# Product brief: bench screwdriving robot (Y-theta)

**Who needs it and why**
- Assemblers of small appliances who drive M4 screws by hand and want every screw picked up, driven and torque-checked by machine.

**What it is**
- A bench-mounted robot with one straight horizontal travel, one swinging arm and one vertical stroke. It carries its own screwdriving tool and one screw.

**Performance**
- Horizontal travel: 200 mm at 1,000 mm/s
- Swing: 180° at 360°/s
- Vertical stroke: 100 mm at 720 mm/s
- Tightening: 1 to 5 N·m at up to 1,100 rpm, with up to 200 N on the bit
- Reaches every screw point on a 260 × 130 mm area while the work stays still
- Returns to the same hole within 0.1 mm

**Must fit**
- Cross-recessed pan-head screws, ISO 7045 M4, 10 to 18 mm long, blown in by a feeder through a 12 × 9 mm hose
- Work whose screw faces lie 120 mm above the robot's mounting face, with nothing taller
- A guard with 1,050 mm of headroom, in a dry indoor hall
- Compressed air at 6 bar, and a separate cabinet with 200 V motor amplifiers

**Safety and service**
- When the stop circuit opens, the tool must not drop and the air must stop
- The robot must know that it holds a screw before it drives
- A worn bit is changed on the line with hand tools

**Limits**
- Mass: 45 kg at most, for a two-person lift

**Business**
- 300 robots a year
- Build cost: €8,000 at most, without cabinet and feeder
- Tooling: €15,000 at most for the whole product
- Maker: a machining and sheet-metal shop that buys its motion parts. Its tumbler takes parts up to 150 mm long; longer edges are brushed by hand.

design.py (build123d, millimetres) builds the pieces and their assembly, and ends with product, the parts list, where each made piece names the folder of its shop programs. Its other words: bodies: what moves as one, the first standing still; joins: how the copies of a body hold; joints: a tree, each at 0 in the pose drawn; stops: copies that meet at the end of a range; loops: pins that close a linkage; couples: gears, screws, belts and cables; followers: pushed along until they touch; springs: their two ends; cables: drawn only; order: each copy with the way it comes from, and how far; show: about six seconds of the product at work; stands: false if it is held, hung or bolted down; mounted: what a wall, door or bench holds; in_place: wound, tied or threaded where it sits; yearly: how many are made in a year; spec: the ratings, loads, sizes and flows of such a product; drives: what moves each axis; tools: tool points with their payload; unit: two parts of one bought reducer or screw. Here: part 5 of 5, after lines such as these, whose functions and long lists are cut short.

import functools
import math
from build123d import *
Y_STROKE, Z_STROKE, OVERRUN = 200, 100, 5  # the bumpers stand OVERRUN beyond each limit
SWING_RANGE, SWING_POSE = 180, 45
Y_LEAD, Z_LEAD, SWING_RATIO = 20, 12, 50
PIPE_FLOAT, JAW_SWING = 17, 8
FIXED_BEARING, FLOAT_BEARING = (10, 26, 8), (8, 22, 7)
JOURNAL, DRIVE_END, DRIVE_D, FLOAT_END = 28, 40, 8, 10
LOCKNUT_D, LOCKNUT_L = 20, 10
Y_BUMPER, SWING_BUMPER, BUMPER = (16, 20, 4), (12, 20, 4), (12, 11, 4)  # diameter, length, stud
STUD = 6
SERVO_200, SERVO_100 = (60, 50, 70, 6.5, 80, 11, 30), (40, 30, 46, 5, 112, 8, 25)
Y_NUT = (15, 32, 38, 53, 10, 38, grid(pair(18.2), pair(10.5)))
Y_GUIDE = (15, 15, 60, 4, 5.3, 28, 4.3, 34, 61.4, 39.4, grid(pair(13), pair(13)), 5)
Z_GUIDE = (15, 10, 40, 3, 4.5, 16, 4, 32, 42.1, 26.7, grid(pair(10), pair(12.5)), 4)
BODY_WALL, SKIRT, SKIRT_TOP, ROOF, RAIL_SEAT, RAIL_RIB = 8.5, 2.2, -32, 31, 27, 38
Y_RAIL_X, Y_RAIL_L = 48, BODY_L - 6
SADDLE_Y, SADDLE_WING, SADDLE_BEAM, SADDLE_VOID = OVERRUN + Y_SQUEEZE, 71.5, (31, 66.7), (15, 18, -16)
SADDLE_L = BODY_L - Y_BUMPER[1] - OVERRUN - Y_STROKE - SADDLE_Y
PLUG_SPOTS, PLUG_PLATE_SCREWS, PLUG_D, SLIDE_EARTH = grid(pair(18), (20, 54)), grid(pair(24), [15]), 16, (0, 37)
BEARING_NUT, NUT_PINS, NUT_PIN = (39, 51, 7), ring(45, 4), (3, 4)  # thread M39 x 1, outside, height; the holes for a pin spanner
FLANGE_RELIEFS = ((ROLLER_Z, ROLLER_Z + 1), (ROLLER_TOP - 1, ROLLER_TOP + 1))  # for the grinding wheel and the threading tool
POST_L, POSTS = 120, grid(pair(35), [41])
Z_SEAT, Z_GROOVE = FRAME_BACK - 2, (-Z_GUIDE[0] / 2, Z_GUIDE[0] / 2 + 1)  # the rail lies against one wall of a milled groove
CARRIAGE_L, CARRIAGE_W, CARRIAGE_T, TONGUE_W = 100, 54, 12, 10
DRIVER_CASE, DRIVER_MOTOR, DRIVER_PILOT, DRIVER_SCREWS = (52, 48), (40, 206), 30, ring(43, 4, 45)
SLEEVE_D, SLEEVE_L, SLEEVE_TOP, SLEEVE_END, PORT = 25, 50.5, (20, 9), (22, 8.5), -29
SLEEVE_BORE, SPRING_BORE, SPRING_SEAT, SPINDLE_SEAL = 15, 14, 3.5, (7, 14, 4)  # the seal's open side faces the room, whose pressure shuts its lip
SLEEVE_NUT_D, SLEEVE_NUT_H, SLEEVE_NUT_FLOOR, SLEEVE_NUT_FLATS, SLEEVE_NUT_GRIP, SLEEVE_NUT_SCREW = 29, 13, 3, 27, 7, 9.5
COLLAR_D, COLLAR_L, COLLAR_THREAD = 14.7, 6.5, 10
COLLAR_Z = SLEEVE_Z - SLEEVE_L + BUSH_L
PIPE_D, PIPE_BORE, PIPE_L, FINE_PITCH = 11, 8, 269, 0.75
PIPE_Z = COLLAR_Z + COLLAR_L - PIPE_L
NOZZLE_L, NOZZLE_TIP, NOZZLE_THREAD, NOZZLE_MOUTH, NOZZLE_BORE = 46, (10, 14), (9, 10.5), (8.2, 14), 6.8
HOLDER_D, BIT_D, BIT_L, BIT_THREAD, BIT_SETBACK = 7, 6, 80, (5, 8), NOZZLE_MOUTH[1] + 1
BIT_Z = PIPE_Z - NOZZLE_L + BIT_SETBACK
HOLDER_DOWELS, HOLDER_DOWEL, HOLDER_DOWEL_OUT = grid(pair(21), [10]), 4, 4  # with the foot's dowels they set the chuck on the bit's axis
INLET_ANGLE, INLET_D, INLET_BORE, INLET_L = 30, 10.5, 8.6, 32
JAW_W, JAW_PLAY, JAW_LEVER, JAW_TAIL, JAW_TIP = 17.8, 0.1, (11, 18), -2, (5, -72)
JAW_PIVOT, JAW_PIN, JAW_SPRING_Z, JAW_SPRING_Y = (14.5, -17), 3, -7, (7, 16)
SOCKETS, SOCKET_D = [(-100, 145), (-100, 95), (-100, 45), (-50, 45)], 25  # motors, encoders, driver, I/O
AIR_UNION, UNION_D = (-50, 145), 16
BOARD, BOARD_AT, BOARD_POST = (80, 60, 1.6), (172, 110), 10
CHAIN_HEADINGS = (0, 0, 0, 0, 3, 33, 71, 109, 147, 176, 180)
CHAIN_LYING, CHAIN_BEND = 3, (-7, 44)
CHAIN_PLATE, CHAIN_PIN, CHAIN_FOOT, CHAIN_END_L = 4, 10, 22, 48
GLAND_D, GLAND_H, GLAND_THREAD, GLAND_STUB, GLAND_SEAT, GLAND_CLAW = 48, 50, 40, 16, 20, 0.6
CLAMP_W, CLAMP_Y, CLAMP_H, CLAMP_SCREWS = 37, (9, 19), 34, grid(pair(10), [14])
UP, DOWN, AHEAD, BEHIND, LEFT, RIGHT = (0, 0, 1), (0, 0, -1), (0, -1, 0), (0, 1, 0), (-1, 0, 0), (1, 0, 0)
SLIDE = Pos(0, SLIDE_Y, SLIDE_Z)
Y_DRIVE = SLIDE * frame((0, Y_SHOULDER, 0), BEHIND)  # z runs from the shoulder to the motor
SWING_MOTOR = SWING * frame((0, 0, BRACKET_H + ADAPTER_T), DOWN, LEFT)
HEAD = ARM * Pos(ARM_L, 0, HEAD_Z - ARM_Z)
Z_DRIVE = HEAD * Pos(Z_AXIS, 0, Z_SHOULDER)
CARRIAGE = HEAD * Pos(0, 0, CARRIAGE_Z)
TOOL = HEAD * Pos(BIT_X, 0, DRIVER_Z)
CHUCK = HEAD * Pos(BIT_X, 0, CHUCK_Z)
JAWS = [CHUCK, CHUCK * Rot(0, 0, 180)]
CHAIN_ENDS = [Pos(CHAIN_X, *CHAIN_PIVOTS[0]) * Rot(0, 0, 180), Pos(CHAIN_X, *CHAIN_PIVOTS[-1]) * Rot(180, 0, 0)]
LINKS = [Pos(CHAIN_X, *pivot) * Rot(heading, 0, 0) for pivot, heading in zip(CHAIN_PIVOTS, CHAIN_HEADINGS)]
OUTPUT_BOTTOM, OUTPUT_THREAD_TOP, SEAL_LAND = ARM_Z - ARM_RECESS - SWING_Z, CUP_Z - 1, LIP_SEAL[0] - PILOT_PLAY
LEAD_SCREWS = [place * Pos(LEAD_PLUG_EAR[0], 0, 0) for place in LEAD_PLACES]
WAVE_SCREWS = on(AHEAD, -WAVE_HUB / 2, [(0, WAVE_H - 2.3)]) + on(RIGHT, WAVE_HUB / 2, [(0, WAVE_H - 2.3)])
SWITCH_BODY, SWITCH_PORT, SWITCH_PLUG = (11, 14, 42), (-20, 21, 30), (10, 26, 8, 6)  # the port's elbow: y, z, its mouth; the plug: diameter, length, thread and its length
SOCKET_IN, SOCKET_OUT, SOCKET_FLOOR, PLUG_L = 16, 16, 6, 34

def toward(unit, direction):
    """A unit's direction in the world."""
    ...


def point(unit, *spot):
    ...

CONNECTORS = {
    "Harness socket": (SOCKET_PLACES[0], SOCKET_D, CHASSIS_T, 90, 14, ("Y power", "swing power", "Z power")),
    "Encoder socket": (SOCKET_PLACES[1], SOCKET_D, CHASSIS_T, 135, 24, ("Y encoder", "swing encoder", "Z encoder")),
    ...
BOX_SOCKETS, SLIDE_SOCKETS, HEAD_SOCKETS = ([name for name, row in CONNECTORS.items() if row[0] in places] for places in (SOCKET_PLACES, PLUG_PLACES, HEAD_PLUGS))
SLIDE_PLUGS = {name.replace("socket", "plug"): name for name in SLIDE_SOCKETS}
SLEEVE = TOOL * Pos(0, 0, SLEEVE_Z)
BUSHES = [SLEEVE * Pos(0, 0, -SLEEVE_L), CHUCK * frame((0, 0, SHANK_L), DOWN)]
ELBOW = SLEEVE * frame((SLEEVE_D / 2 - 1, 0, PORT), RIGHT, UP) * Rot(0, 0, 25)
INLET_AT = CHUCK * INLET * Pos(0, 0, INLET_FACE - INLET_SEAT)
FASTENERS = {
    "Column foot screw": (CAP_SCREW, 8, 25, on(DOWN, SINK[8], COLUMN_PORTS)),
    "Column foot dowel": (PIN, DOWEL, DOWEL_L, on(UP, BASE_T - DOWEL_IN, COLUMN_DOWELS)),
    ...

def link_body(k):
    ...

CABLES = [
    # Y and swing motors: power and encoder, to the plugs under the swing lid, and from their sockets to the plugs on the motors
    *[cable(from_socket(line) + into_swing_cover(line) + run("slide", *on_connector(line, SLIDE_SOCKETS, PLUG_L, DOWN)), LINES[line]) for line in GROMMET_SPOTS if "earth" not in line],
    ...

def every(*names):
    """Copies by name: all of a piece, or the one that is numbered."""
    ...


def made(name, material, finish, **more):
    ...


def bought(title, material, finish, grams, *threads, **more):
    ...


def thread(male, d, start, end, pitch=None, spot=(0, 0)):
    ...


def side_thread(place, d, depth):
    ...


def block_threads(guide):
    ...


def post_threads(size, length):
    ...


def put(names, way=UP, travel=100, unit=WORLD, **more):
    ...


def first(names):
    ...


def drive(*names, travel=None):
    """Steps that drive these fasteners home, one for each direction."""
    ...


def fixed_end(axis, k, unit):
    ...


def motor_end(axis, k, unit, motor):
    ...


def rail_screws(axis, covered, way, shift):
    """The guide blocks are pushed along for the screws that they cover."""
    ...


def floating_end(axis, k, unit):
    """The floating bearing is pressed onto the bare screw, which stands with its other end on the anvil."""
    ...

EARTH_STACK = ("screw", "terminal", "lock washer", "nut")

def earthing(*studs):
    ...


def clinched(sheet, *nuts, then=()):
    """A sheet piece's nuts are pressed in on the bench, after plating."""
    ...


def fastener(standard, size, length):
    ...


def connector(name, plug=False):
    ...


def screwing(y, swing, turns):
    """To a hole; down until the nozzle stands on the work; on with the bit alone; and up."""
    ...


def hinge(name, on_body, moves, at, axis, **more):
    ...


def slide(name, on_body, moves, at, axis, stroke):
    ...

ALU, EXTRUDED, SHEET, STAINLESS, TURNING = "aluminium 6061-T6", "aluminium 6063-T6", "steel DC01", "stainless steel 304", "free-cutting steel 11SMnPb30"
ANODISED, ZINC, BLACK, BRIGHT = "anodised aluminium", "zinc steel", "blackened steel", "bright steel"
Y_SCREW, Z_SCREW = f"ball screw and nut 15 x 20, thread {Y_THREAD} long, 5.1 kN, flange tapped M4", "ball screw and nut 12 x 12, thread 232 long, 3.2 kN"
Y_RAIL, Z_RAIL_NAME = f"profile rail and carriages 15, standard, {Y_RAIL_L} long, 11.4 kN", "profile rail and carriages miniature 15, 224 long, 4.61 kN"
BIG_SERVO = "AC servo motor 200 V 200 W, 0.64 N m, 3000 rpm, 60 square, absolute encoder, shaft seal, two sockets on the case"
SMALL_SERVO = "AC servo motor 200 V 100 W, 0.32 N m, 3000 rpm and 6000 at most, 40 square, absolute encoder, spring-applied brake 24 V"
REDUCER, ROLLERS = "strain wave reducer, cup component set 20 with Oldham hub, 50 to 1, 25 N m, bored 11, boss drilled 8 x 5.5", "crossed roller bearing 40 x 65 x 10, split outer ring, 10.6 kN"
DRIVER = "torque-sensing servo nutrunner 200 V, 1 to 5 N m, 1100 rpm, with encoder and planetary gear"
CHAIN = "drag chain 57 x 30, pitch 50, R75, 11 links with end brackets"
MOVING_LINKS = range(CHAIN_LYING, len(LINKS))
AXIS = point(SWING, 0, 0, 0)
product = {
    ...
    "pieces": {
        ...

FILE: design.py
        **made("Swing bracket", ALU, ANODISED), **made("Seal ring", "steel C45", BLACK), **made("Output flange", "steel C45", BRIGHT, threads=[thread(True, BEARING_NUT[0], FLANGE_RELIEFS[1][1], OUTPUT_THREAD_TOP, 1)]),
        **made("Bearing nut", "steel C45", BLACK, threads=[thread(False, BEARING_NUT[0], 0, BEARING_NUT[2], 1)]),
        **made("Flexspline washer", "steel C45", BLACK), **made("Motor adapter", ALU, ANODISED),
        **made("Swing cover", STAINLESS, "stainless steel"), **made("Swing lid", STAINLESS, "stainless steel"), **made("Arm", ALU, ANODISED),
        **made("Z frame", EXTRUDED, ANODISED), **made("Z motor block", ALU, "black anodised aluminium"), **made("Z end block", ALU, "black anodised aluminium"), **made("Z carriage", ALU, ANODISED), **made("Z foot", ALU, ANODISED),
        **made("Head cover left", SHEET, ZINC), **made("Head cover right", SHEET, ZINC), **made("Z strip", "mild steel S235", "dark grey paint"),
        **made("Conduit bracket", "mild steel S235", ZINC), **made("Air bracket", SHEET, ZINC), **made("Hose bracket", SHEET, ZINC), **made("Hose guide", "acetal (POM)", "black plastic"),
        **made("Driver bracket", ALU, ANODISED),
        **made("Joint housing", TURNING, "grey steel"),
        **made("Pipe sleeve", TURNING, "nickel steel", threads=[thread(True, SLEEVE_END[0], -SLEEVE_L, SLEEVE_END[1] - 2 - SLEEVE_L, 1)]),
        **made("Sleeve nut", TURNING, BLACK, threads=[thread(False, SLEEVE_END[0], SLEEVE_NUT_FLOOR + 2, SLEEVE_NUT_H - 0.3, 1)]), **made("Pipe bush", "phosphor bronze", "bronze"),
        **made("Pickup pipe", STAINLESS, "stainless steel", threads=[thread(True, COLLAR_THREAD, PIPE_L - COLLAR_L + 1.5, PIPE_L, FINE_PITCH), thread(False, NOZZLE_THREAD[0], 0, NOZZLE_THREAD[1] + 2, FINE_PITCH)]),
        **made("Pipe collar", "phosphor bronze", "bronze", threads=[thread(False, COLLAR_THREAD, 0, COLLAR_L, FINE_PITCH)]),
        **made("Nozzle", "stainless steel 420", BRIGHT, threads=[thread(True, NOZZLE_THREAD[0], NOZZLE_L + 1.5, NOZZLE_L + NOZZLE_THREAD[1], FINE_PITCH)]),
        **made("Bit joint", "alloy steel 42CrMo4", BLACK), **made("Bit holder", "alloy steel 42CrMo4", "ground steel", threads=[thread(False, BIT_THREAD[0], 0, BIT_THREAD[1] + 1.5)]),
        **made("Pipe spring", "spring steel", BRIGHT), **made("Jaw spring", "spring steel", BRIGHT),
        **made("Chuck holder", "steel C45", BLACK), **made("Chuck body", "steel C45", "nickel steel"), **made("Chuck inlet", "stainless steel 303", "stainless steel"), **made("Jaw", "tool steel O1", BRIGHT),
        **made("Box chassis", "galvanised steel DX51D", ZINC), **made("Box cover", STAINLESS, "stainless steel"), **made("IO board", "FR4", "green"),
        **made("Shelf angle", SHEET, ZINC), **made("Chain shelf", SHEET, ZINC), **made("Chain bracket", SHEET, ZINC), **made("Gland guard", SHEET, ZINC), **made("Feed bracket", SHEET, ZINC),
        **made("Y hatch", "aluminium 5052-H32", ANODISED),
        **{name: fastener(*row[:3]) for name, row in FASTENERS.items()},
        "Lid nut": {**fastener(*FASTENERS["Lid nut"][:3]), "material": "hardened stainless steel A286", "finish": "stainless steel"},  # the kind made for stainless sheet
        **{name: connector(name) for name in CONNECTORS}, "Z motor plug": connector("Z motor socket", True), "Z encoder plug": connector("Z encoder socket", True),
        **{name: connector(mate, True) for name, mate in SLIDE_PLUGS.items()},
        "Power lead plug": bought("low cable plug, keyed, 4 pins, female, 250 V 7 A, held by an M3 screw", "PBT-GF30", "black plastic", 5),
        "Encoder lead plug": bought("low cable plug, keyed, 8 pins, female, shielded, held by an M3 screw", "PBT-GF30", "black plastic", 5),
        "Bit": bought("screwdriver bit PH2 to ISO 8764-1, 6 x 80, threaded shank M5, shock steel S2, 59 HRC", "tool steel", BRIGHT, 18, thread(True, BIT_THREAD[0], BIT_L + 1.5, BIT_L + BIT_THREAD[1])),
        "Column slot nut": bought("T-slot nut for profile, slot 8, M5, steel", "mild steel", ZINC, 14, thread(False, 5, 0.8, -6.4)),
        "Saddle washer": bought("small plain washer ISO 7092, 6.4 x 11 x 1.6", "steel", ZINC, 0.8), "Saddle spring washer": bought("spring lock washer DIN 7980, 6.1 x 9.9 x 1.6", "spring steel", ZINC, 0.6),
        "Slide slot nut": bought("T-slot nut for profile, slot 5, M4, steel", "mild steel", ZINC, 2.5, thread(False, 4, 0.8, -3.6)),
        "Y ball screw": bought(Y_SCREW, "bearing steel", BRIGHT, 399, thread(True, FIXED_BEARING[0], 2 * FIXED_BEARING[2], JOURNAL, 1)),
        "Y ball nut": bought(Y_SCREW, "bearing steel", "grey steel", 228, *[thread(False, 4, 0, -Y_NUT[4], spot=spot) for spot in Y_NUT[6]]),
        "Z ball screw": bought(Z_SCREW, "bearing steel", BRIGHT, 225, thread(True, FIXED_BEARING[0], 2 * FIXED_BEARING[2], JOURNAL, 1)), "Z ball nut": bought(Z_SCREW, "bearing steel", "grey steel", 125),
        "Y rail": bought(Y_RAIL, "bearing steel", "ground steel", 609), "Y guide block": bought(Y_RAIL, "bearing steel", "ground steel", 180, *block_threads(Y_GUIDE)),
        "Z rail": bought(Z_RAIL_NAME, "bearing steel", "ground steel", 237), "Z guide block": bought(Z_RAIL_NAME, "bearing steel", "ground steel", 59, *block_threads(Z_GUIDE)),
        "Servo 200 W": bought(BIG_SERVO, "aluminium", "black paint", 805, *[side_thread(place, 3, STUD) for place in LEAD_SCREWS]),
        "Servo 200 W shaft": bought(BIG_SERVO, "steel", BRIGHT, 35, thread(False, 4, SERVO_200[6], SERVO_200[6] - 10)),
        "Z servo": bought(SMALL_SERVO, "aluminium", "black paint", 662), "Z servo shaft": bought(SMALL_SERVO, "steel", BRIGHT, 18),
        "Y coupling": bought("jaw coupling with clamp hubs 25 x 26, bores 8 and 11, 5 N m", "aluminium", "aluminium", 28),
        "Z coupling": bought("jaw coupling with clamp hubs 25 x 26, bores 8 and 8, 5 N m", "aluminium", "aluminium", 29),
        **{f"Fixed bearing {side} ring": bought("angular contact ball bearing 7000, 10 x 26 x 8, for pairing", "bearing steel", "ground steel", grams) for side, grams in (("outer", 13), ("inner", 6))},
        "Floating bearing outer ring": {"bought": "BEARING 608"}, "Floating bearing inner ring": {"bought": "BEARING 608"},
        "Circlip": bought("external circlip DIN 471, 8 x 0.8", "spring steel", BLACK, 0.2, flexible=True),
        "Locknut": bought("self-locking bearing nut M10x1, 17 across flats", "steel", BLACK, 9, thread(False, FIXED_BEARING[0], 0, LOCKNUT_L, 1)),
        "Bumper": bought("urethane bumper 12 x 11, stud M4", "TPU", "black rubber", 3, thread(True, BUMPER[2], 0, -STUD)),
        "Y bumper": bought("urethane bumper 16 x 20, stud M4", "TPU", "black rubber", 7, thread(True, Y_BUMPER[2], 0, -STUD)),
        "Swing bumper": bought("urethane bumper 12 x 20 with a steel striking face, stud M4", "TPU", "black rubber", 4.5, thread(True, SWING_BUMPER[2], 0, -STUD)),
        "Air union": bought("push-in bulkhead union M16x1, 6 mm tube, 10 bar", "brass", "nickel", 24, thread(True, UNION_D, 0, -SOCKET_IN, 1)),
        "Hose union": bought("push-in bulkhead coupling M16x1 for screw feed hose 12 x 9, full bore", "brass", "nickel", 20, thread(True, UNION_D, 0, -SOCKET_IN, 1)),
        "Panel nut M16": bought("hex lock nut M16x1, 19 across flats, 2.5 high", "brass", "nickel", 2.4, thread(False, PLUG_D, 0, 2.5, 1)),
        "Panel nut M25": bought("hex lock nut M25x1.5, 30 across flats, 3.5 high", "brass", "nickel", 8.5, thread(False, SOCKET_D, 0, 3.5, 1.5)),
        "Gland nut": bought("hex lock nut M40x1.5, 46 across flats, 5 high", "brass", "black paint", 24, thread(False, GLAND_THREAD, 0, 5, 1.5)),
        "Roller bearing outer ring": bought(ROLLERS, "bearing steel", "ground steel", 92.7), "Roller bearing inner ring": bought(ROLLERS, "bearing steel", "ground steel", 67.3),
        "Lip seal": bought("rotary shaft seal 45 x 58 x 7, type A, nbr", "rubber NBR", "black rubber", 12), "Spindle seal": bought("rotary shaft seal 7 x 14 x 4, nbr", "rubber NBR", "black rubber", 0.5),
        "Adapter O-ring": {"bought": "ORING 67.5x1.5"}, "Motor O-ring": {"bought": "ORING 50x1.5"}, "Seal ring O-ring": {"bought": "ORING 65x1.5"},
        "Circular spline": bought(REDUCER, "cast iron", "grey steel", 130), "Flexspline": bought(REDUCER, "alloy steel", BRIGHT, 56),
        "Wave generator": bought(REDUCER, "bearing steel", BRIGHT, 84, *[side_thread(place, 3, 5) for place in WAVE_SCREWS]),
        "Key": bought("parallel key DIN 6885 B 4 x 4 x 10", "steel C45", BRIGHT, 1.2), "Wave washer plate": bought("large washer 4.3 x 15 x 1", "steel", ZINC, 1.3),
        "Lid post": bought(f"hexagon standoff M4 x {POST_L}, male and female", "steel", ZINC, 50, *post_threads(4, POST_L)),
        "Guard post": bought("hexagon standoff M4 x 50, male and female", "steel", ZINC, 16, *post_threads(4, GLAND_H)),
        "Board post": {"bought": f"STANDOFF M3x{BOARD_POST}", "finish": ZINC},
        "Blind grommet": bought("membrane grommet for a 34 mm hole, 1.5 mm panel", "rubber CR", "black rubber", 8),
        "Cable grommet": bought("split membrane grommet for a 34 mm hole, 1.5 mm panel, pierced 17", "rubber CR", "black rubber", 8),
        "Head grommet": bought("split rubber grommet for a 20 mm hole, 20 x 15, 1 mm panel", "rubber CR", "black rubber", 2),
        "Cable grommet block": bought("split multi-cable grommet with strain relief, for a 36 x 34 opening, 14 lines", "rubber EPDM", "black rubber", 27),
        "Cable clamp": bought("split cable clamp block 37 x 34 x 10, 14 lines, rubber lined, two M4 inserts", "PA6", "black plastic", 12,
                              *[thread(False, 4, -CHAIN_FOOT, 9 - CHAIN_FOOT, spot=spot) for spot in CLAMP_SCREWS]),
        "Ejector": bought("in-line vacuum ejector with silencer, 6 bar, 25 l/min, 6 mm tube, gauge port for 4 mm tube", "PBT-GF30", "white plastic", 38), "Ejector clip": bought("nylon P-clip 17", "PA6", "black plastic", 1),
        "Vacuum filter": bought("vacuum filter with bowl, 6 mm tube", "PC", "light grey plastic", 30),
        "Vacuum switch": bought("vacuum switch 24 V, NPN output, M8 socket, elbow for 4 mm tube", "PBT-GF30", "black plastic", 14,
                                thread(True, SWITCH_PLUG[2], SWITCH_BODY[2], SWITCH_BODY[2] + SWITCH_PLUG[3], 1, (0, -SWITCH_BODY[1] / 2))),
        "Switch plug": bought("cable plug M8, 3 pins, keyed", "PA6", "black plastic", 3, thread(False, SWITCH_PLUG[2], 0, SWITCH_PLUG[3] + 0.5, 1)),
        "Vacuum elbow": bought("compact push-in elbow M5 for 6 mm vacuum tube, 9 across flats", "brass", "light grey plastic", 6, thread(True, 5, 0, -4)),
        "Ejector valve": bought("pneumatic solenoid valve 3/2, 24 V DC 2.5 W, closed at rest, 6 mm tube", "aluminium", "aluminium", 130),
        "Driver motor": bought(DRIVER, "aluminium", "black paint", 620), "Driver plug": bought(DRIVER, "PA6", "white plastic", 5), "Driver spindle": bought(DRIVER, "alloy steel", BRIGHT, 70),
        "Driver gear case": bought(DRIVER, "aluminium", "polished aluminium", 500, *[thread(False, 4, 0, 11, spot=spot) for spot in DRIVER_SCREWS]),
        "Indicator": bought("two-lamp panel indicator 24 V, snap-in", "PC", "black plastic", 7), "Earth terminal": bought("ring terminal M4, 1.5 mm2", "copper", "tin", 1), "Earth nut": {"bought": "ISO4032 M4"},
        "Earth lock washer": bought("toothed lock washer DIN 6797 A 4.3", "spring steel", ZINC, 0.15),
        "Chain link": bought(CHAIN, "PA6-GF30", "black plastic", 42), "Chain lying run": bought(CHAIN, "PA6-GF30", "black plastic", 42 * CHAIN_LYING),
        "Chain fixed end": bought(CHAIN, "steel", ZINC, 70), "Chain moving end": bought(CHAIN, "steel", ZINC, 70),
        "Conduit gland": bought("conduit gland M40x1.5 for corrugated conduit 36", "PA6", "black plastic", 45, thread(True, GLAND_THREAD, 0, -GLAND_STUB, 1.5)),
        **{name: bought("flexible corrugated conduit 36 x 28.8", "PA6", "black plastic", grams, flexible=True) for name, grams in (("Conduit", 65), ("Conduit end", 8))},
    },
    "bodies": {
        "column": every("Base plate"),
        "slide": every("Y body", "Y rail", "Y front block", "Y rear plate", "Y strip", "Lead keeper", "Slide slot nut", "Y motor block", "Servo 200 W-1", "Servo 200 W-2", "Fixed bearing outer ring-1",
                       "Fixed bearing outer ring-2", "Floating bearing outer ring-1", "Bearing retainer-1", "Y bumper", "Plug plate", *SLIDE_SOCKETS, *[f"Panel nut M16-{k}" for k in (1, 2, 3, 4)],
                       "Swing bracket", "Roller bearing outer ring", "Seal ring", "Seal ring O-ring", "Lip seal", "Swing bumper", "Circular spline", "Motor adapter", "Adapter O-ring", "Motor O-ring", "Lid post", "Swing lid",
                       "Swing cover", "Blind grommet", "Cable grommet", "Chain bracket", "Chain moving end", "Conduit gland-1", "Gland nut-1", "Guard post", "Gland guard", "Conduit",
                       "Y rail screw", "Y retainer screw", "Y motor screw", "Y motor block screw", "Keeper screw", "Front block screw", "Front port screw", "Rear port screw", "Y strip screw", "Plug plate screw",
                       "Y motor block dowel", "Front block dowel", "Grease hole screw", "Y hatch", "Y hatch screw", *SLIDE_PLUGS, "Power lead plug", "Encoder lead plug", "Y connector screw", "Swing connector screw",
                       "Swing bracket dowel", "Swing bracket screw", "Seal ring screw", "Circular spline screw", "Adapter screw", "Swing motor screw", "Lid screw", "Swing cover screw",
                       "Chain bracket screw", "Chain top screw", "Guard screw", "Lid nut", "Chain bracket nut", "Cable clamp", "Cable clamp screw", *[f"Earth {piece}-4" for piece in EARTH_STACK]),
        "Y rotor": every("Y ball screw", "Y coupling", "Servo 200 W shaft-1", "Fixed bearing inner ring-1", "Fixed bearing inner ring-2", "Floating bearing inner ring-1", "Circlip-1", "Locknut-1"),
        "swing rotor": every("Servo 200 W shaft-2", "Wave generator", "Key", "Wave washer plate", "Wave set screw", "Wave end screw"),
        "arm": every("Arm", "Roller bearing inner ring", "Output flange", "Bearing nut", "Flexspline", "Flexspline washer", "Z frame", "Z rail", "Z motor block", "Z servo", "Fixed bearing outer ring-3",
                     "Fixed bearing outer ring-4", "Floating bearing outer ring-2", "Bearing retainer-2", "Bumper-1", "Bumper-2", "Z end block", "Z foot", "Z strip", "Head cover left", "Head cover right",
                     "Head grommet", "Conduit bracket", "Conduit gland-2", "Gland nut-2", "Conduit end", "Air bracket", "Ejector", "Ejector clip", "Vacuum filter", "Vacuum switch", "Hose bracket", "Hose guide",
                     "Chuck holder", "Chuck body", "Chuck inlet", "Pipe bush-2", "Jaw spring-1", "Jaw spring-2", *HEAD_SOCKETS, "Z motor plug", "Z encoder plug", "Panel nut M16-7", "Panel nut M16-8", "Switch plug", "Frame block dowel",
                     "Flexspline screw", "Arm dowel", "Stop pin", "Arm screw", "Frame dowel", "Frame bolt", "Z rail screw", "Z retainer screw", "Z motor screw", "Frame block screw", "Z strip screw",
                     "Head cover screw", "Hose bracket screw", "Hose guide screw", "Conduit bracket screw", "Air bracket screw", "Clip screw", "Switch screw", "Filter screw", "Chuck holder screw", "Pinch screw", "Jaw pin",
                     "Z motor block dowel", "Z motor block screw", "Chuck holder dowel", "Inlet screw", "Hose guide nut", "Air bracket nut", *[f"Earth {piece}-5" for piece in EARTH_STACK]),
        "Z rotor": every("Z ball screw", "Z coupling", "Z servo shaft", "Fixed bearing inner ring-3", "Fixed bearing inner ring-4", "Floating bearing inner ring-2", "Circlip-2", "Locknut-2"),
        "carriage": every("Z carriage", "Z guide block", "Z ball nut", "Driver bracket", "Driver gear case", "Driver motor", "Driver plug", "Joint housing", "Pipe sleeve", "Spindle seal", "Vacuum elbow",
                          "Pipe bush-1", "Sleeve nut", "Pipe spring", "Z block screw", "Z nut screw", "Driver bracket dowel", "Driver bracket screw", "Driver screw", "Sleeve screw", "Sleeve nut screw"),
        "spindle": every("Driver spindle", "Bit joint", "Bit holder", "Bit", "Joint pin", "Holder pin"),
        "pipe": every("Pickup pipe", "Pipe collar", "Nozzle"),
        "jaw 1": ["Jaw-1"], "jaw 2": ["Jaw-2"],
        **{link_body(k): [f"Chain link-{k + 1 - CHAIN_LYING}"] for k in MOVING_LINKS},
    },
    "joins": [
        *[[copy, into, "press"] for name, into in (("Column dowel", "Column-1"), ("Saddle dowel", "Column cap-1"), ("Nut bracket dowel", "Y nut bracket-1"), ("Swing bracket dowel", "Swing bracket-1"),
                                                   ("Column foot dowel", "Base plate-1"), ("Y motor block dowel", "Y motor block-1"), ("Front block dowel", "Y body-1"),
                                                   ("Frame block dowel", "Z frame-1"), ("Z motor block dowel", "Z frame-1"), ("Chuck holder dowel", "Z foot-1"), ("Driver bracket dowel", "Z carriage-1"),
                                                   ("Arm dowel", "Arm-1"), ("Stop pin", "Arm-1"), ("Frame dowel", "Arm-1"), ("Joint pin", "Bit joint-1"), ("Holder pin", "Bit joint-1"), ("Holder pin", "Bit holder-1"), ("Jaw pin", "Chuck body-1"),
                                                   ("Lip seal", "Seal ring-1"), ("Spindle seal", "Pipe sleeve-1"), ("Pipe bush-1", "Pipe sleeve-1"), ("Pipe bush-2", "Chuck body-1"),
                                                   ("Lid nut", "Swing lid-1"), ("Hose guide nut", "Hose bracket-1"), ("Air bracket nut", "Air bracket-1"), ("Chassis nut", "Box chassis-1"), ("Board post", "Box chassis-1"),
                                                   ("Feed bracket nut", "Box chassis-1"), ("Angle nut", "Shelf angle-1"), ("Shelf nut", "Chain shelf-1"), ("Chain bracket nut", "Chain bracket-1"),
                                                   ("Floating bearing inner ring-1", "Y ball screw-1"), ("Floating bearing inner ring-2", "Z ball screw-1")) for copy in every(name)],
        ["Y coupling-1", "Y ball screw-1", "clamp"], ["Y coupling-1", "Servo 200 W shaft-1", "clamp"], ["Z coupling-1", "Z ball screw-1", "clamp"], ["Z coupling-1", "Z servo shaft-1", "clamp"],
        ["Circlip-1", "Y ball screw-1", "snap"], ["Circlip-2", "Z ball screw-1", "snap"], ["Chuck holder-1", "Chuck body-1", "clamp"],
        ["Ejector clip-1", "Ejector-1", "clamp"], ["Ejector clip-2", "Ejector-1", "clamp"], ["Indicator-1", "Box cover-1", "snap"],
        ["Conduit-1", "Conduit gland-1", "snap"], ["Conduit end-1", "Conduit gland-2", "snap"],
    ],
    # The ranges of Y, swing and Z are the controller's; bumpers stand 5 mm and 3 degrees beyond them.
    "joints": [
        slide("Y", "column", "slide", point(SLIDE, Y_RAIL_X, SADDLE_Y + SADDLE_L / 2, RAIL_SEAT - Y_GUIDE[1] / 2), AHEAD, Y_STROKE),
        hinge("Y rotor", "slide", "Y rotor", point(Y_DRIVE, 0, 0, FIXED_BEARING[2]), BEHIND),
        hinge("swing", "slide", "arm", AXIS, UP, range=[-SWING_RANGE / 2 - SWING_POSE, SWING_RANGE / 2 - SWING_POSE]),
        hinge("swing rotor", "slide", "swing rotor", point(SWING_MOTOR, 0, 0, 0), UP),
        slide("Z", "arm", "carriage", point(CARRIAGE, Z_SEAT + Z_GUIDE[1] / 2, 0, CARRIAGE_L / 2), DOWN, Z_STROKE),
        hinge("Z rotor", "arm", "Z rotor", point(Z_DRIVE, 0, 0, FIXED_BEARING[2]), UP),
        hinge("spindle", "carriage", "spindle", point(TOOL, 0, 0, 0), DOWN),
        slide("pipe", "carriage", "pipe", point(BUSHES[0], 0, 0, 0), UP, PIPE_FLOAT),
        *[hinge(f"jaw {k + 1}", "arm", f"jaw {k + 1}", point(jaw, 0, *JAW_PIVOT), toward(jaw, RIGHT), range=[0, JAW_SWING]) for k, jaw in enumerate(JAWS)],
        *[hinge(link_body(k), link_body(k - 1), link_body(k), point(LINKS[k], 0, 0, 0), RIGHT, limp=True,
                range=[CHAIN_HEADINGS[k - 1] - CHAIN_HEADINGS[k] + bend for bend in CHAIN_BEND]) for k in MOVING_LINKS],
    ],
    "loops": [{"between": [link_body(len(LINKS) - 1), "slide"], "at": point(CHAIN_ENDS[1], 0, 0, 0), "axis": RIGHT}],
    "couples": [
        {"follows": "Y rotor", "drive": "Y", "ratio": -360 / Y_LEAD, "between": ["Y ball screw-1", "Y ball nut-1"], "unit": True},
        {"follows": "swing rotor", "drive": "swing", "ratio": -SWING_RATIO, "between": ["Wave generator-1", "Flexspline-1"], "unit": True},
        {"follows": "Z rotor", "drive": "Z", "ratio": 360 / Z_LEAD, "between": ["Z ball screw-1", "Z ball nut-1"], "unit": True},
    ],
    "followers": [{"joint": f"jaw {k}", "between": [f"Jaw-{k}", "Nozzle-1", "Pickup pipe-1"], "toward": -1} for k in (1, 2)],
    "stops": [{"joint": "pipe", "at": 0, "between": ["Pipe collar-1", "Pipe bush-1"]}, {"joint": "pipe", "at": PIPE_FLOAT, "between": ["Pipe collar-1", "Pipe sleeve-1"]},
              *[{"joint": f"jaw {k}", "at": 0, "between": [f"Jaw-{k}", "Chuck body-1"]} for k in (1, 2)]],
    "springs": [{"copy": "Pipe spring-1", "from": ["pipe", point(TOOL, 0, 0, COLLAR_Z + COLLAR_L)], "to": ["carriage", point(SLEEVE, 0, 0, SPRING_SEAT)]},
                *[{"copy": f"Jaw spring-{k + 1}", "from": ["arm", point(jaw, 0, JAW_SPRING_Y[0], JAW_SPRING_Z)], "to": [f"jaw {k + 1}", point(jaw, 0, JAW_SPRING_Y[1], JAW_SPRING_Z)]} for k, jaw in enumerate(JAWS)]],
    "drives": [
        {"joint": "Y", "by": ["Servo 200 W-1", "Servo 200 W shaft-1"], "rated": 170, "peak": 510, "speed": 1000},
        {"joint": "swing", "by": ["Servo 200 W-2", "Servo 200 W shaft-2"], "rated": 24, "peak": 50, "speed": 360},
        {"joint": "Z", "by": ["Z servo-1", "Z servo shaft-1"], "rated": 150, "peak": 450, "speed": 720, "brake": True},
        {"joint": "spindle", "by": ["Driver gear case-1", "Driver spindle-1"], "rated": 2, "peak": 5, "speed": 6600},
    ],
    "tools": [{"on": "Bit-1", "at": point(TOOL, 0, 0, BIT_Z), "payload_kg": 0.01}],  # one screw: the robot carries only its own tool
    "cables": CABLES,
    "order": [
        first("Base plate"), *drive("Column foot dowel"), put("Column"), *drive("Column foot screw", "Column dowel"),
        *[put(f"Column slot nut-{k}", UP, 330) for k in range(1, 7)], put("Column cap"), *drive("Cap screw", "Saddle dowel"),
        floating_end("Y", 1, Y_DRIVE),
        {"group": "Y drive", "steps": [*fixed_end("Y", 1, Y_DRIVE), put("@Y screw", AHEAD, 60), *motor_end("Y", 1, Y_DRIVE, "Servo 200 W-1, Servo 200 W shaft-1"), *drive("Y motor block dowel")]},
        {"group": "nut bracket", "steps": [first("Y nut bracket"), *drive("Nut bracket dowel")]},
        {"group": "seal ring", "steps": [first("Seal ring"), put("Lip seal", UP, 20), put("Seal ring O-ring", UP, 15), put("Swing bumper", AHEAD, 60)]},
        {"group": "adapter", "steps": [first("Motor adapter"), put("Adapter O-ring", DOWN, 15), put("Motor O-ring", UP, 15)]},
        {"group": "swing motor", "steps": [first("Servo 200 W-2, Servo 200 W shaft-2"), put("Key", BEHIND, 40), put("Wave generator", DOWN, 30), put("Wave washer plate", DOWN, 20), *drive("Wave end screw", "Wave set screw", travel=40)]},
        {"group": "swing unit", "steps": [
            first("Swing bracket"), put("Roller bearing outer ring, Roller bearing inner ring", DOWN, 30), put("@seal ring", DOWN, 30), *drive("Seal ring screw"), put("Output flange", DOWN, 45),
            put("Bearing nut", UP, 60), put("Flexspline", UP, 60), put("Flexspline washer", UP, 60), *drive("Flexspline screw", travel=60), put("Circular spline", UP, 40), *drive("Circular spline screw"),
            put("@adapter", UP, 30), *drive("Adapter screw"), put("@swing motor", UP, 60), *drive("Swing motor screw", travel=100),
            put("Power lead plug-2, Encoder lead plug-2", BEHIND, 20), *drive("Swing connector screw"), put("Lid post", UP, 130), *drive("Swing bracket dowel"),
            put("Y front block", BEHIND, 30), *drive("Swing bracket screw"), put("Y bumper-1, Y bumper-2", BEHIND, 20)]},
        {"group": "rear plate", "steps": [first("Y rear plate"), put("Y bumper-3, Y bumper-4", AHEAD, 20)]},
        {"group": "slide", "steps": [
            # The Y motor's leads, with socket and plug on, are laid in the open channel before keeper and drive shut it
            first("Y body"), put("Plug plate"), *drive("Plug plate screw", travel=80), *earthing(4), put("Y encoder socket, Y motor socket", AHEAD, 30), put("Panel nut M16-2, Panel nut M16-4", BEHIND, 30),
            put("Y rail, Y guide block", DOWN), *rail_screws("Y", (0, 2, 7, 9), BEHIND, Y_GUIDE[2]), put("Lead keeper", DOWN), *drive("Keeper screw", travel=100),
            put("@Y drive", DOWN), *drive("Y motor block screw"), put("Power lead plug-1, Encoder lead plug-1", UP, 20), *drive("Y connector screw"), put("Y hatch", UP, 20), *drive("Y hatch screw"),
            # The nut finds its place on the screw: its own screws are tightened last, with the saddle run to the fixed bearings
            put("@nut bracket", AHEAD, 60), put("Y saddle", DOWN, 60), *drive("Y block screw", "Nut bracket screw"), *drive("Y nut screw", travel=60),
            *[put(f"Slide slot nut-{k}", BEHIND, 230) for k in range(1, 5)],
            *drive("Grease hole screw", "Front block dowel"), put("@swing unit", AHEAD, 40), *drive("Front block screw", "Front port screw", travel=170), put("@rear plate", BEHIND, 30), *drive("Rear port screw"),
            put("Y strip", DOWN, 20), *drive("Y strip screw"), put("Motor socket, Swing encoder socket", AHEAD, 30), put("Panel nut M16-1, Panel nut M16-3", BEHIND, 30)]},
        put("@slide", UP, 40), put("Saddle washer", DOWN, 10), put("Saddle spring washer", DOWN, 10), *drive("Saddle bolt"),
        {"group": "arm", "steps": [first("Arm"), *drive("Arm dowel", "Stop pin", "Frame dowel")]}, put("@arm", DOWN, 30), *drive("Arm screw", travel=90),
        put(", ".join(SLIDE_PLUGS), BEHIND, 25), clinched("Swing lid", "Lid nut", then=[put("Blind grommet", LEFT, 15)]), put("@swing lid"), *drive("Lid screw"),
        put("Cable grommet", LEFT, 15), put("Swing cover", UP, 200), *drive("Swing cover screw"),
        {"group": "Z motor block", "steps": [*fixed_end("Z", 2, Z_DRIVE), put("Bumper-1", DOWN, 20)]},
        {"group": "end block", "steps": [first("Z end block"), put("Bumper-2", UP, 20)]},
        floating_end("Z", 2, Z_DRIVE),
        {"group": "Z slide", "steps": [
            first("Z frame"), put("Z rail, Z guide block", RIGHT, 60, HEAD), *rail_screws("Z", (3, 4, 5), DOWN, Z_STROKE), put("Z carriage", RIGHT, 60, HEAD), *drive("Z block screw", travel=60),
            put("@Z screw", DOWN, 460), put("@Z motor block", UP, 200), *drive("Z motor block dowel", "Z motor block screw"), *motor_end("Z", 2, Z_DRIVE, "Z servo, Z servo shaft"),
            *drive("Z nut screw"),  # with the screw held in its bearings and the carriage at the top, so that the nut finds its place
            put("@end block", DOWN, 200), put("Z foot", RIGHT, 60, HEAD), *drive("Frame block dowel", "Frame block screw", "Chuck holder dowel"),
            clinched("Air bracket", "Air bracket nut"), put("@air bracket", LEFT, 30, HEAD), *drive("Air bracket screw", travel=50), put("Vacuum filter", LEFT, 50, HEAD), *drive("Filter screw"),
            put("Vacuum switch", AHEAD, 40, HEAD), *drive("Switch screw"), put("Switch plug", UP, 15), {"group": "ejector", "steps": [first("Ejector"), put("Ejector clip-2", DOWN, 150), put("Ejector clip-1", DOWN, 60)]},
            put("@ejector", AHEAD, 40, HEAD), *drive("Clip screw", travel=40)]},
        put("@Z slide", RIGHT, 40, HEAD), *drive("Frame bolt", travel=80),
        put("Z strip", RIGHT, 20, HEAD), *drive("Z strip screw"), put("Head cover right", BEHIND, 50, HEAD), put("Head cover left", AHEAD, 90, HEAD), put("Head grommet", UP, 15), *drive("Head cover screw"),
        clinched("Hose bracket", "Hose guide nut"), put("@hose bracket", BEHIND, 20, HEAD), *drive("Hose bracket screw", travel=40), put("Hose guide", UP, 20), *drive("Hose guide screw"),
        put("Conduit bracket", BEHIND, 90, HEAD), *drive("Conduit bracket screw"), *earthing(5),
        put(", ".join(HEAD_SOCKETS), DOWN, 30), put("Panel nut M16-7, Panel nut M16-8", UP, 25), put("Z motor plug, Z encoder plug", UP, 20),
        *drive("Driver bracket dowel"), put("Driver bracket", RIGHT, 30, HEAD), *drive("Driver bracket screw", travel=60),
        {"group": "driver", "steps": [first("Driver gear case, Driver motor, Driver plug, Driver spindle"), put("Bit joint", DOWN, 30), *drive("Joint pin"), put("Bit holder", DOWN, 30), *drive("Holder pin"), put("Bit", DOWN, 20)]},
        put("@driver", UP, 400), put("Joint housing", DOWN, 400), *drive("Driver screw", travel=60),
        {"group": "pipe", "steps": [first("Pickup pipe"), put("Nozzle", DOWN, 20), put("Sleeve nut", UP, 40), put("Pipe bush-1", UP, 40), put("Pipe collar", UP, 20), put("Pipe spring", UP, 20)]},
        {"group": "sleeve", "steps": [first("Pipe sleeve"), put("Spindle seal", UP, 15), put("Vacuum elbow", RIGHT, 15, HEAD), put("@pipe", DOWN, 70), *drive("Sleeve nut screw")]},
        put("@sleeve", DOWN, 360), *drive("Sleeve screw"),
        {"group": "chuck", "steps": [first("Chuck body"), put("Pipe bush-2", UP, 20), put("Chuck inlet", UP, 20, INLET_AT), *drive("Inlet screw"),
                                     *[step for k, jaw in enumerate(JAWS) for step in (put(f"Jaw spring-{k + 1}", BEHIND, 20, jaw), put(f"Jaw-{k + 1}", BEHIND, 30, jaw))], *drive("Jaw pin")]},
        {"put": every("Chuck holder"), "path": [toward(HEAD, (HOLDER_DOWEL_OUT + 0.2, 0, 0)), [0, 0, -70]]}, *drive("Chuck holder screw", travel=60),  # up over the pipe, and back onto its dowels
        put("@chuck", DOWN, 90), *drive("Pinch screw", travel=60),
        clinched("Box chassis", "Chassis nut", "Feed bracket nut", then=[put("Board post", RIGHT, 20), *earthing(1, 2, 3)]), put("@box chassis", LEFT, 40), *drive("Chassis screw", travel=150),
        clinched("Shelf angle", "Angle nut"), put("@shelf angle", BEHIND, 30), *drive("Angle screw"),
        clinched("Chain shelf", "Shelf nut", then=[put("Cable grommet block", DOWN, 20)]), put("@chain shelf", LEFT, 30), *drive("Shelf screw"),
        clinched("Chain bracket", "Chain bracket nut"), put("@chain bracket", LEFT, 30), *drive("Chain bracket screw", travel=100),
        put("Chain fixed end", UP, 30), *drive("Chain foot screw", travel=50), put("Chain moving end", DOWN, 30), *drive("Chain top screw", travel=50), put("Cable clamp", DOWN, 40), *drive("Cable clamp screw"),
        *[{"put": [link], "in_place": "opened"} for link in every("Chain lying run", "Chain link")],  # each link's side plates spring over the pins of the one before
        put("Feed bracket", BEHIND, 20), *drive("Feed bracket screw", travel=60), put("Hose union", LEFT, 30), put("Panel nut M16-6", RIGHT, 30),
        put(", ".join(BOX_SOCKETS), AHEAD, 30), put("Panel nut M25, Air union", BEHIND, 30), put("Panel nut M16-5", AHEAD, 30),
        put("IO board", LEFT, 150), *drive("Board screw"), put("Ejector valve", UP, 40), *drive("Valve screw"),
        {"group": "box cover", "steps": [first("Box cover"), put("Indicator", AHEAD, 30)]}, put("@box cover", LEFT, 150), *drive("Box cover screw"),
        put("Conduit gland-1", UP, 30), put("Gland nut-1", DOWN, 25), put("Guard post", UP, 60), put("Gland guard", UP, 20), *drive("Guard screw"),
        {"group": "conduit", "steps": [first("Conduit, Conduit end"), put("Conduit gland-2", DOWN, 30)]}, put("@conduit", UP, 40), put("Gland nut-2", DOWN, 25),
    ],
    "show": [*screwing(120, 25, 0), *screwing(Y_STROKE, -65, 4), {"move": {"Y": 0, "swing": 0}, "seconds": 1}],
    "stands": False,
    "mounted": ["Base plate-1"],
    "spec": {"grams": 37000, "size": [None, None, 920], "volts": 200,
             "loads": [{"on": "Bit-1", "newtons": 200, "way": UP, "at": point(TOOL, 0, 0, BIT_Z)}, {"joint": "spindle", "newton_metres": 5}],
             "flows": [{"of": "air", "bar": -0.6, "in": point(TOOL, 0, 0, PIPE_Z - NOZZLE_L + 2), "out": point(ELBOW, 12, 0, 12)},  # the vacuum that holds the screw
                       {"of": "air", "bar": 0.3, "in": point(INLET_AT, 0, 0, INLET_L - 2), "out": point(CHUCK, 0, 0, JAW_TIP[1] + 2), "bore": 4}]},  # the blast that brings it
}
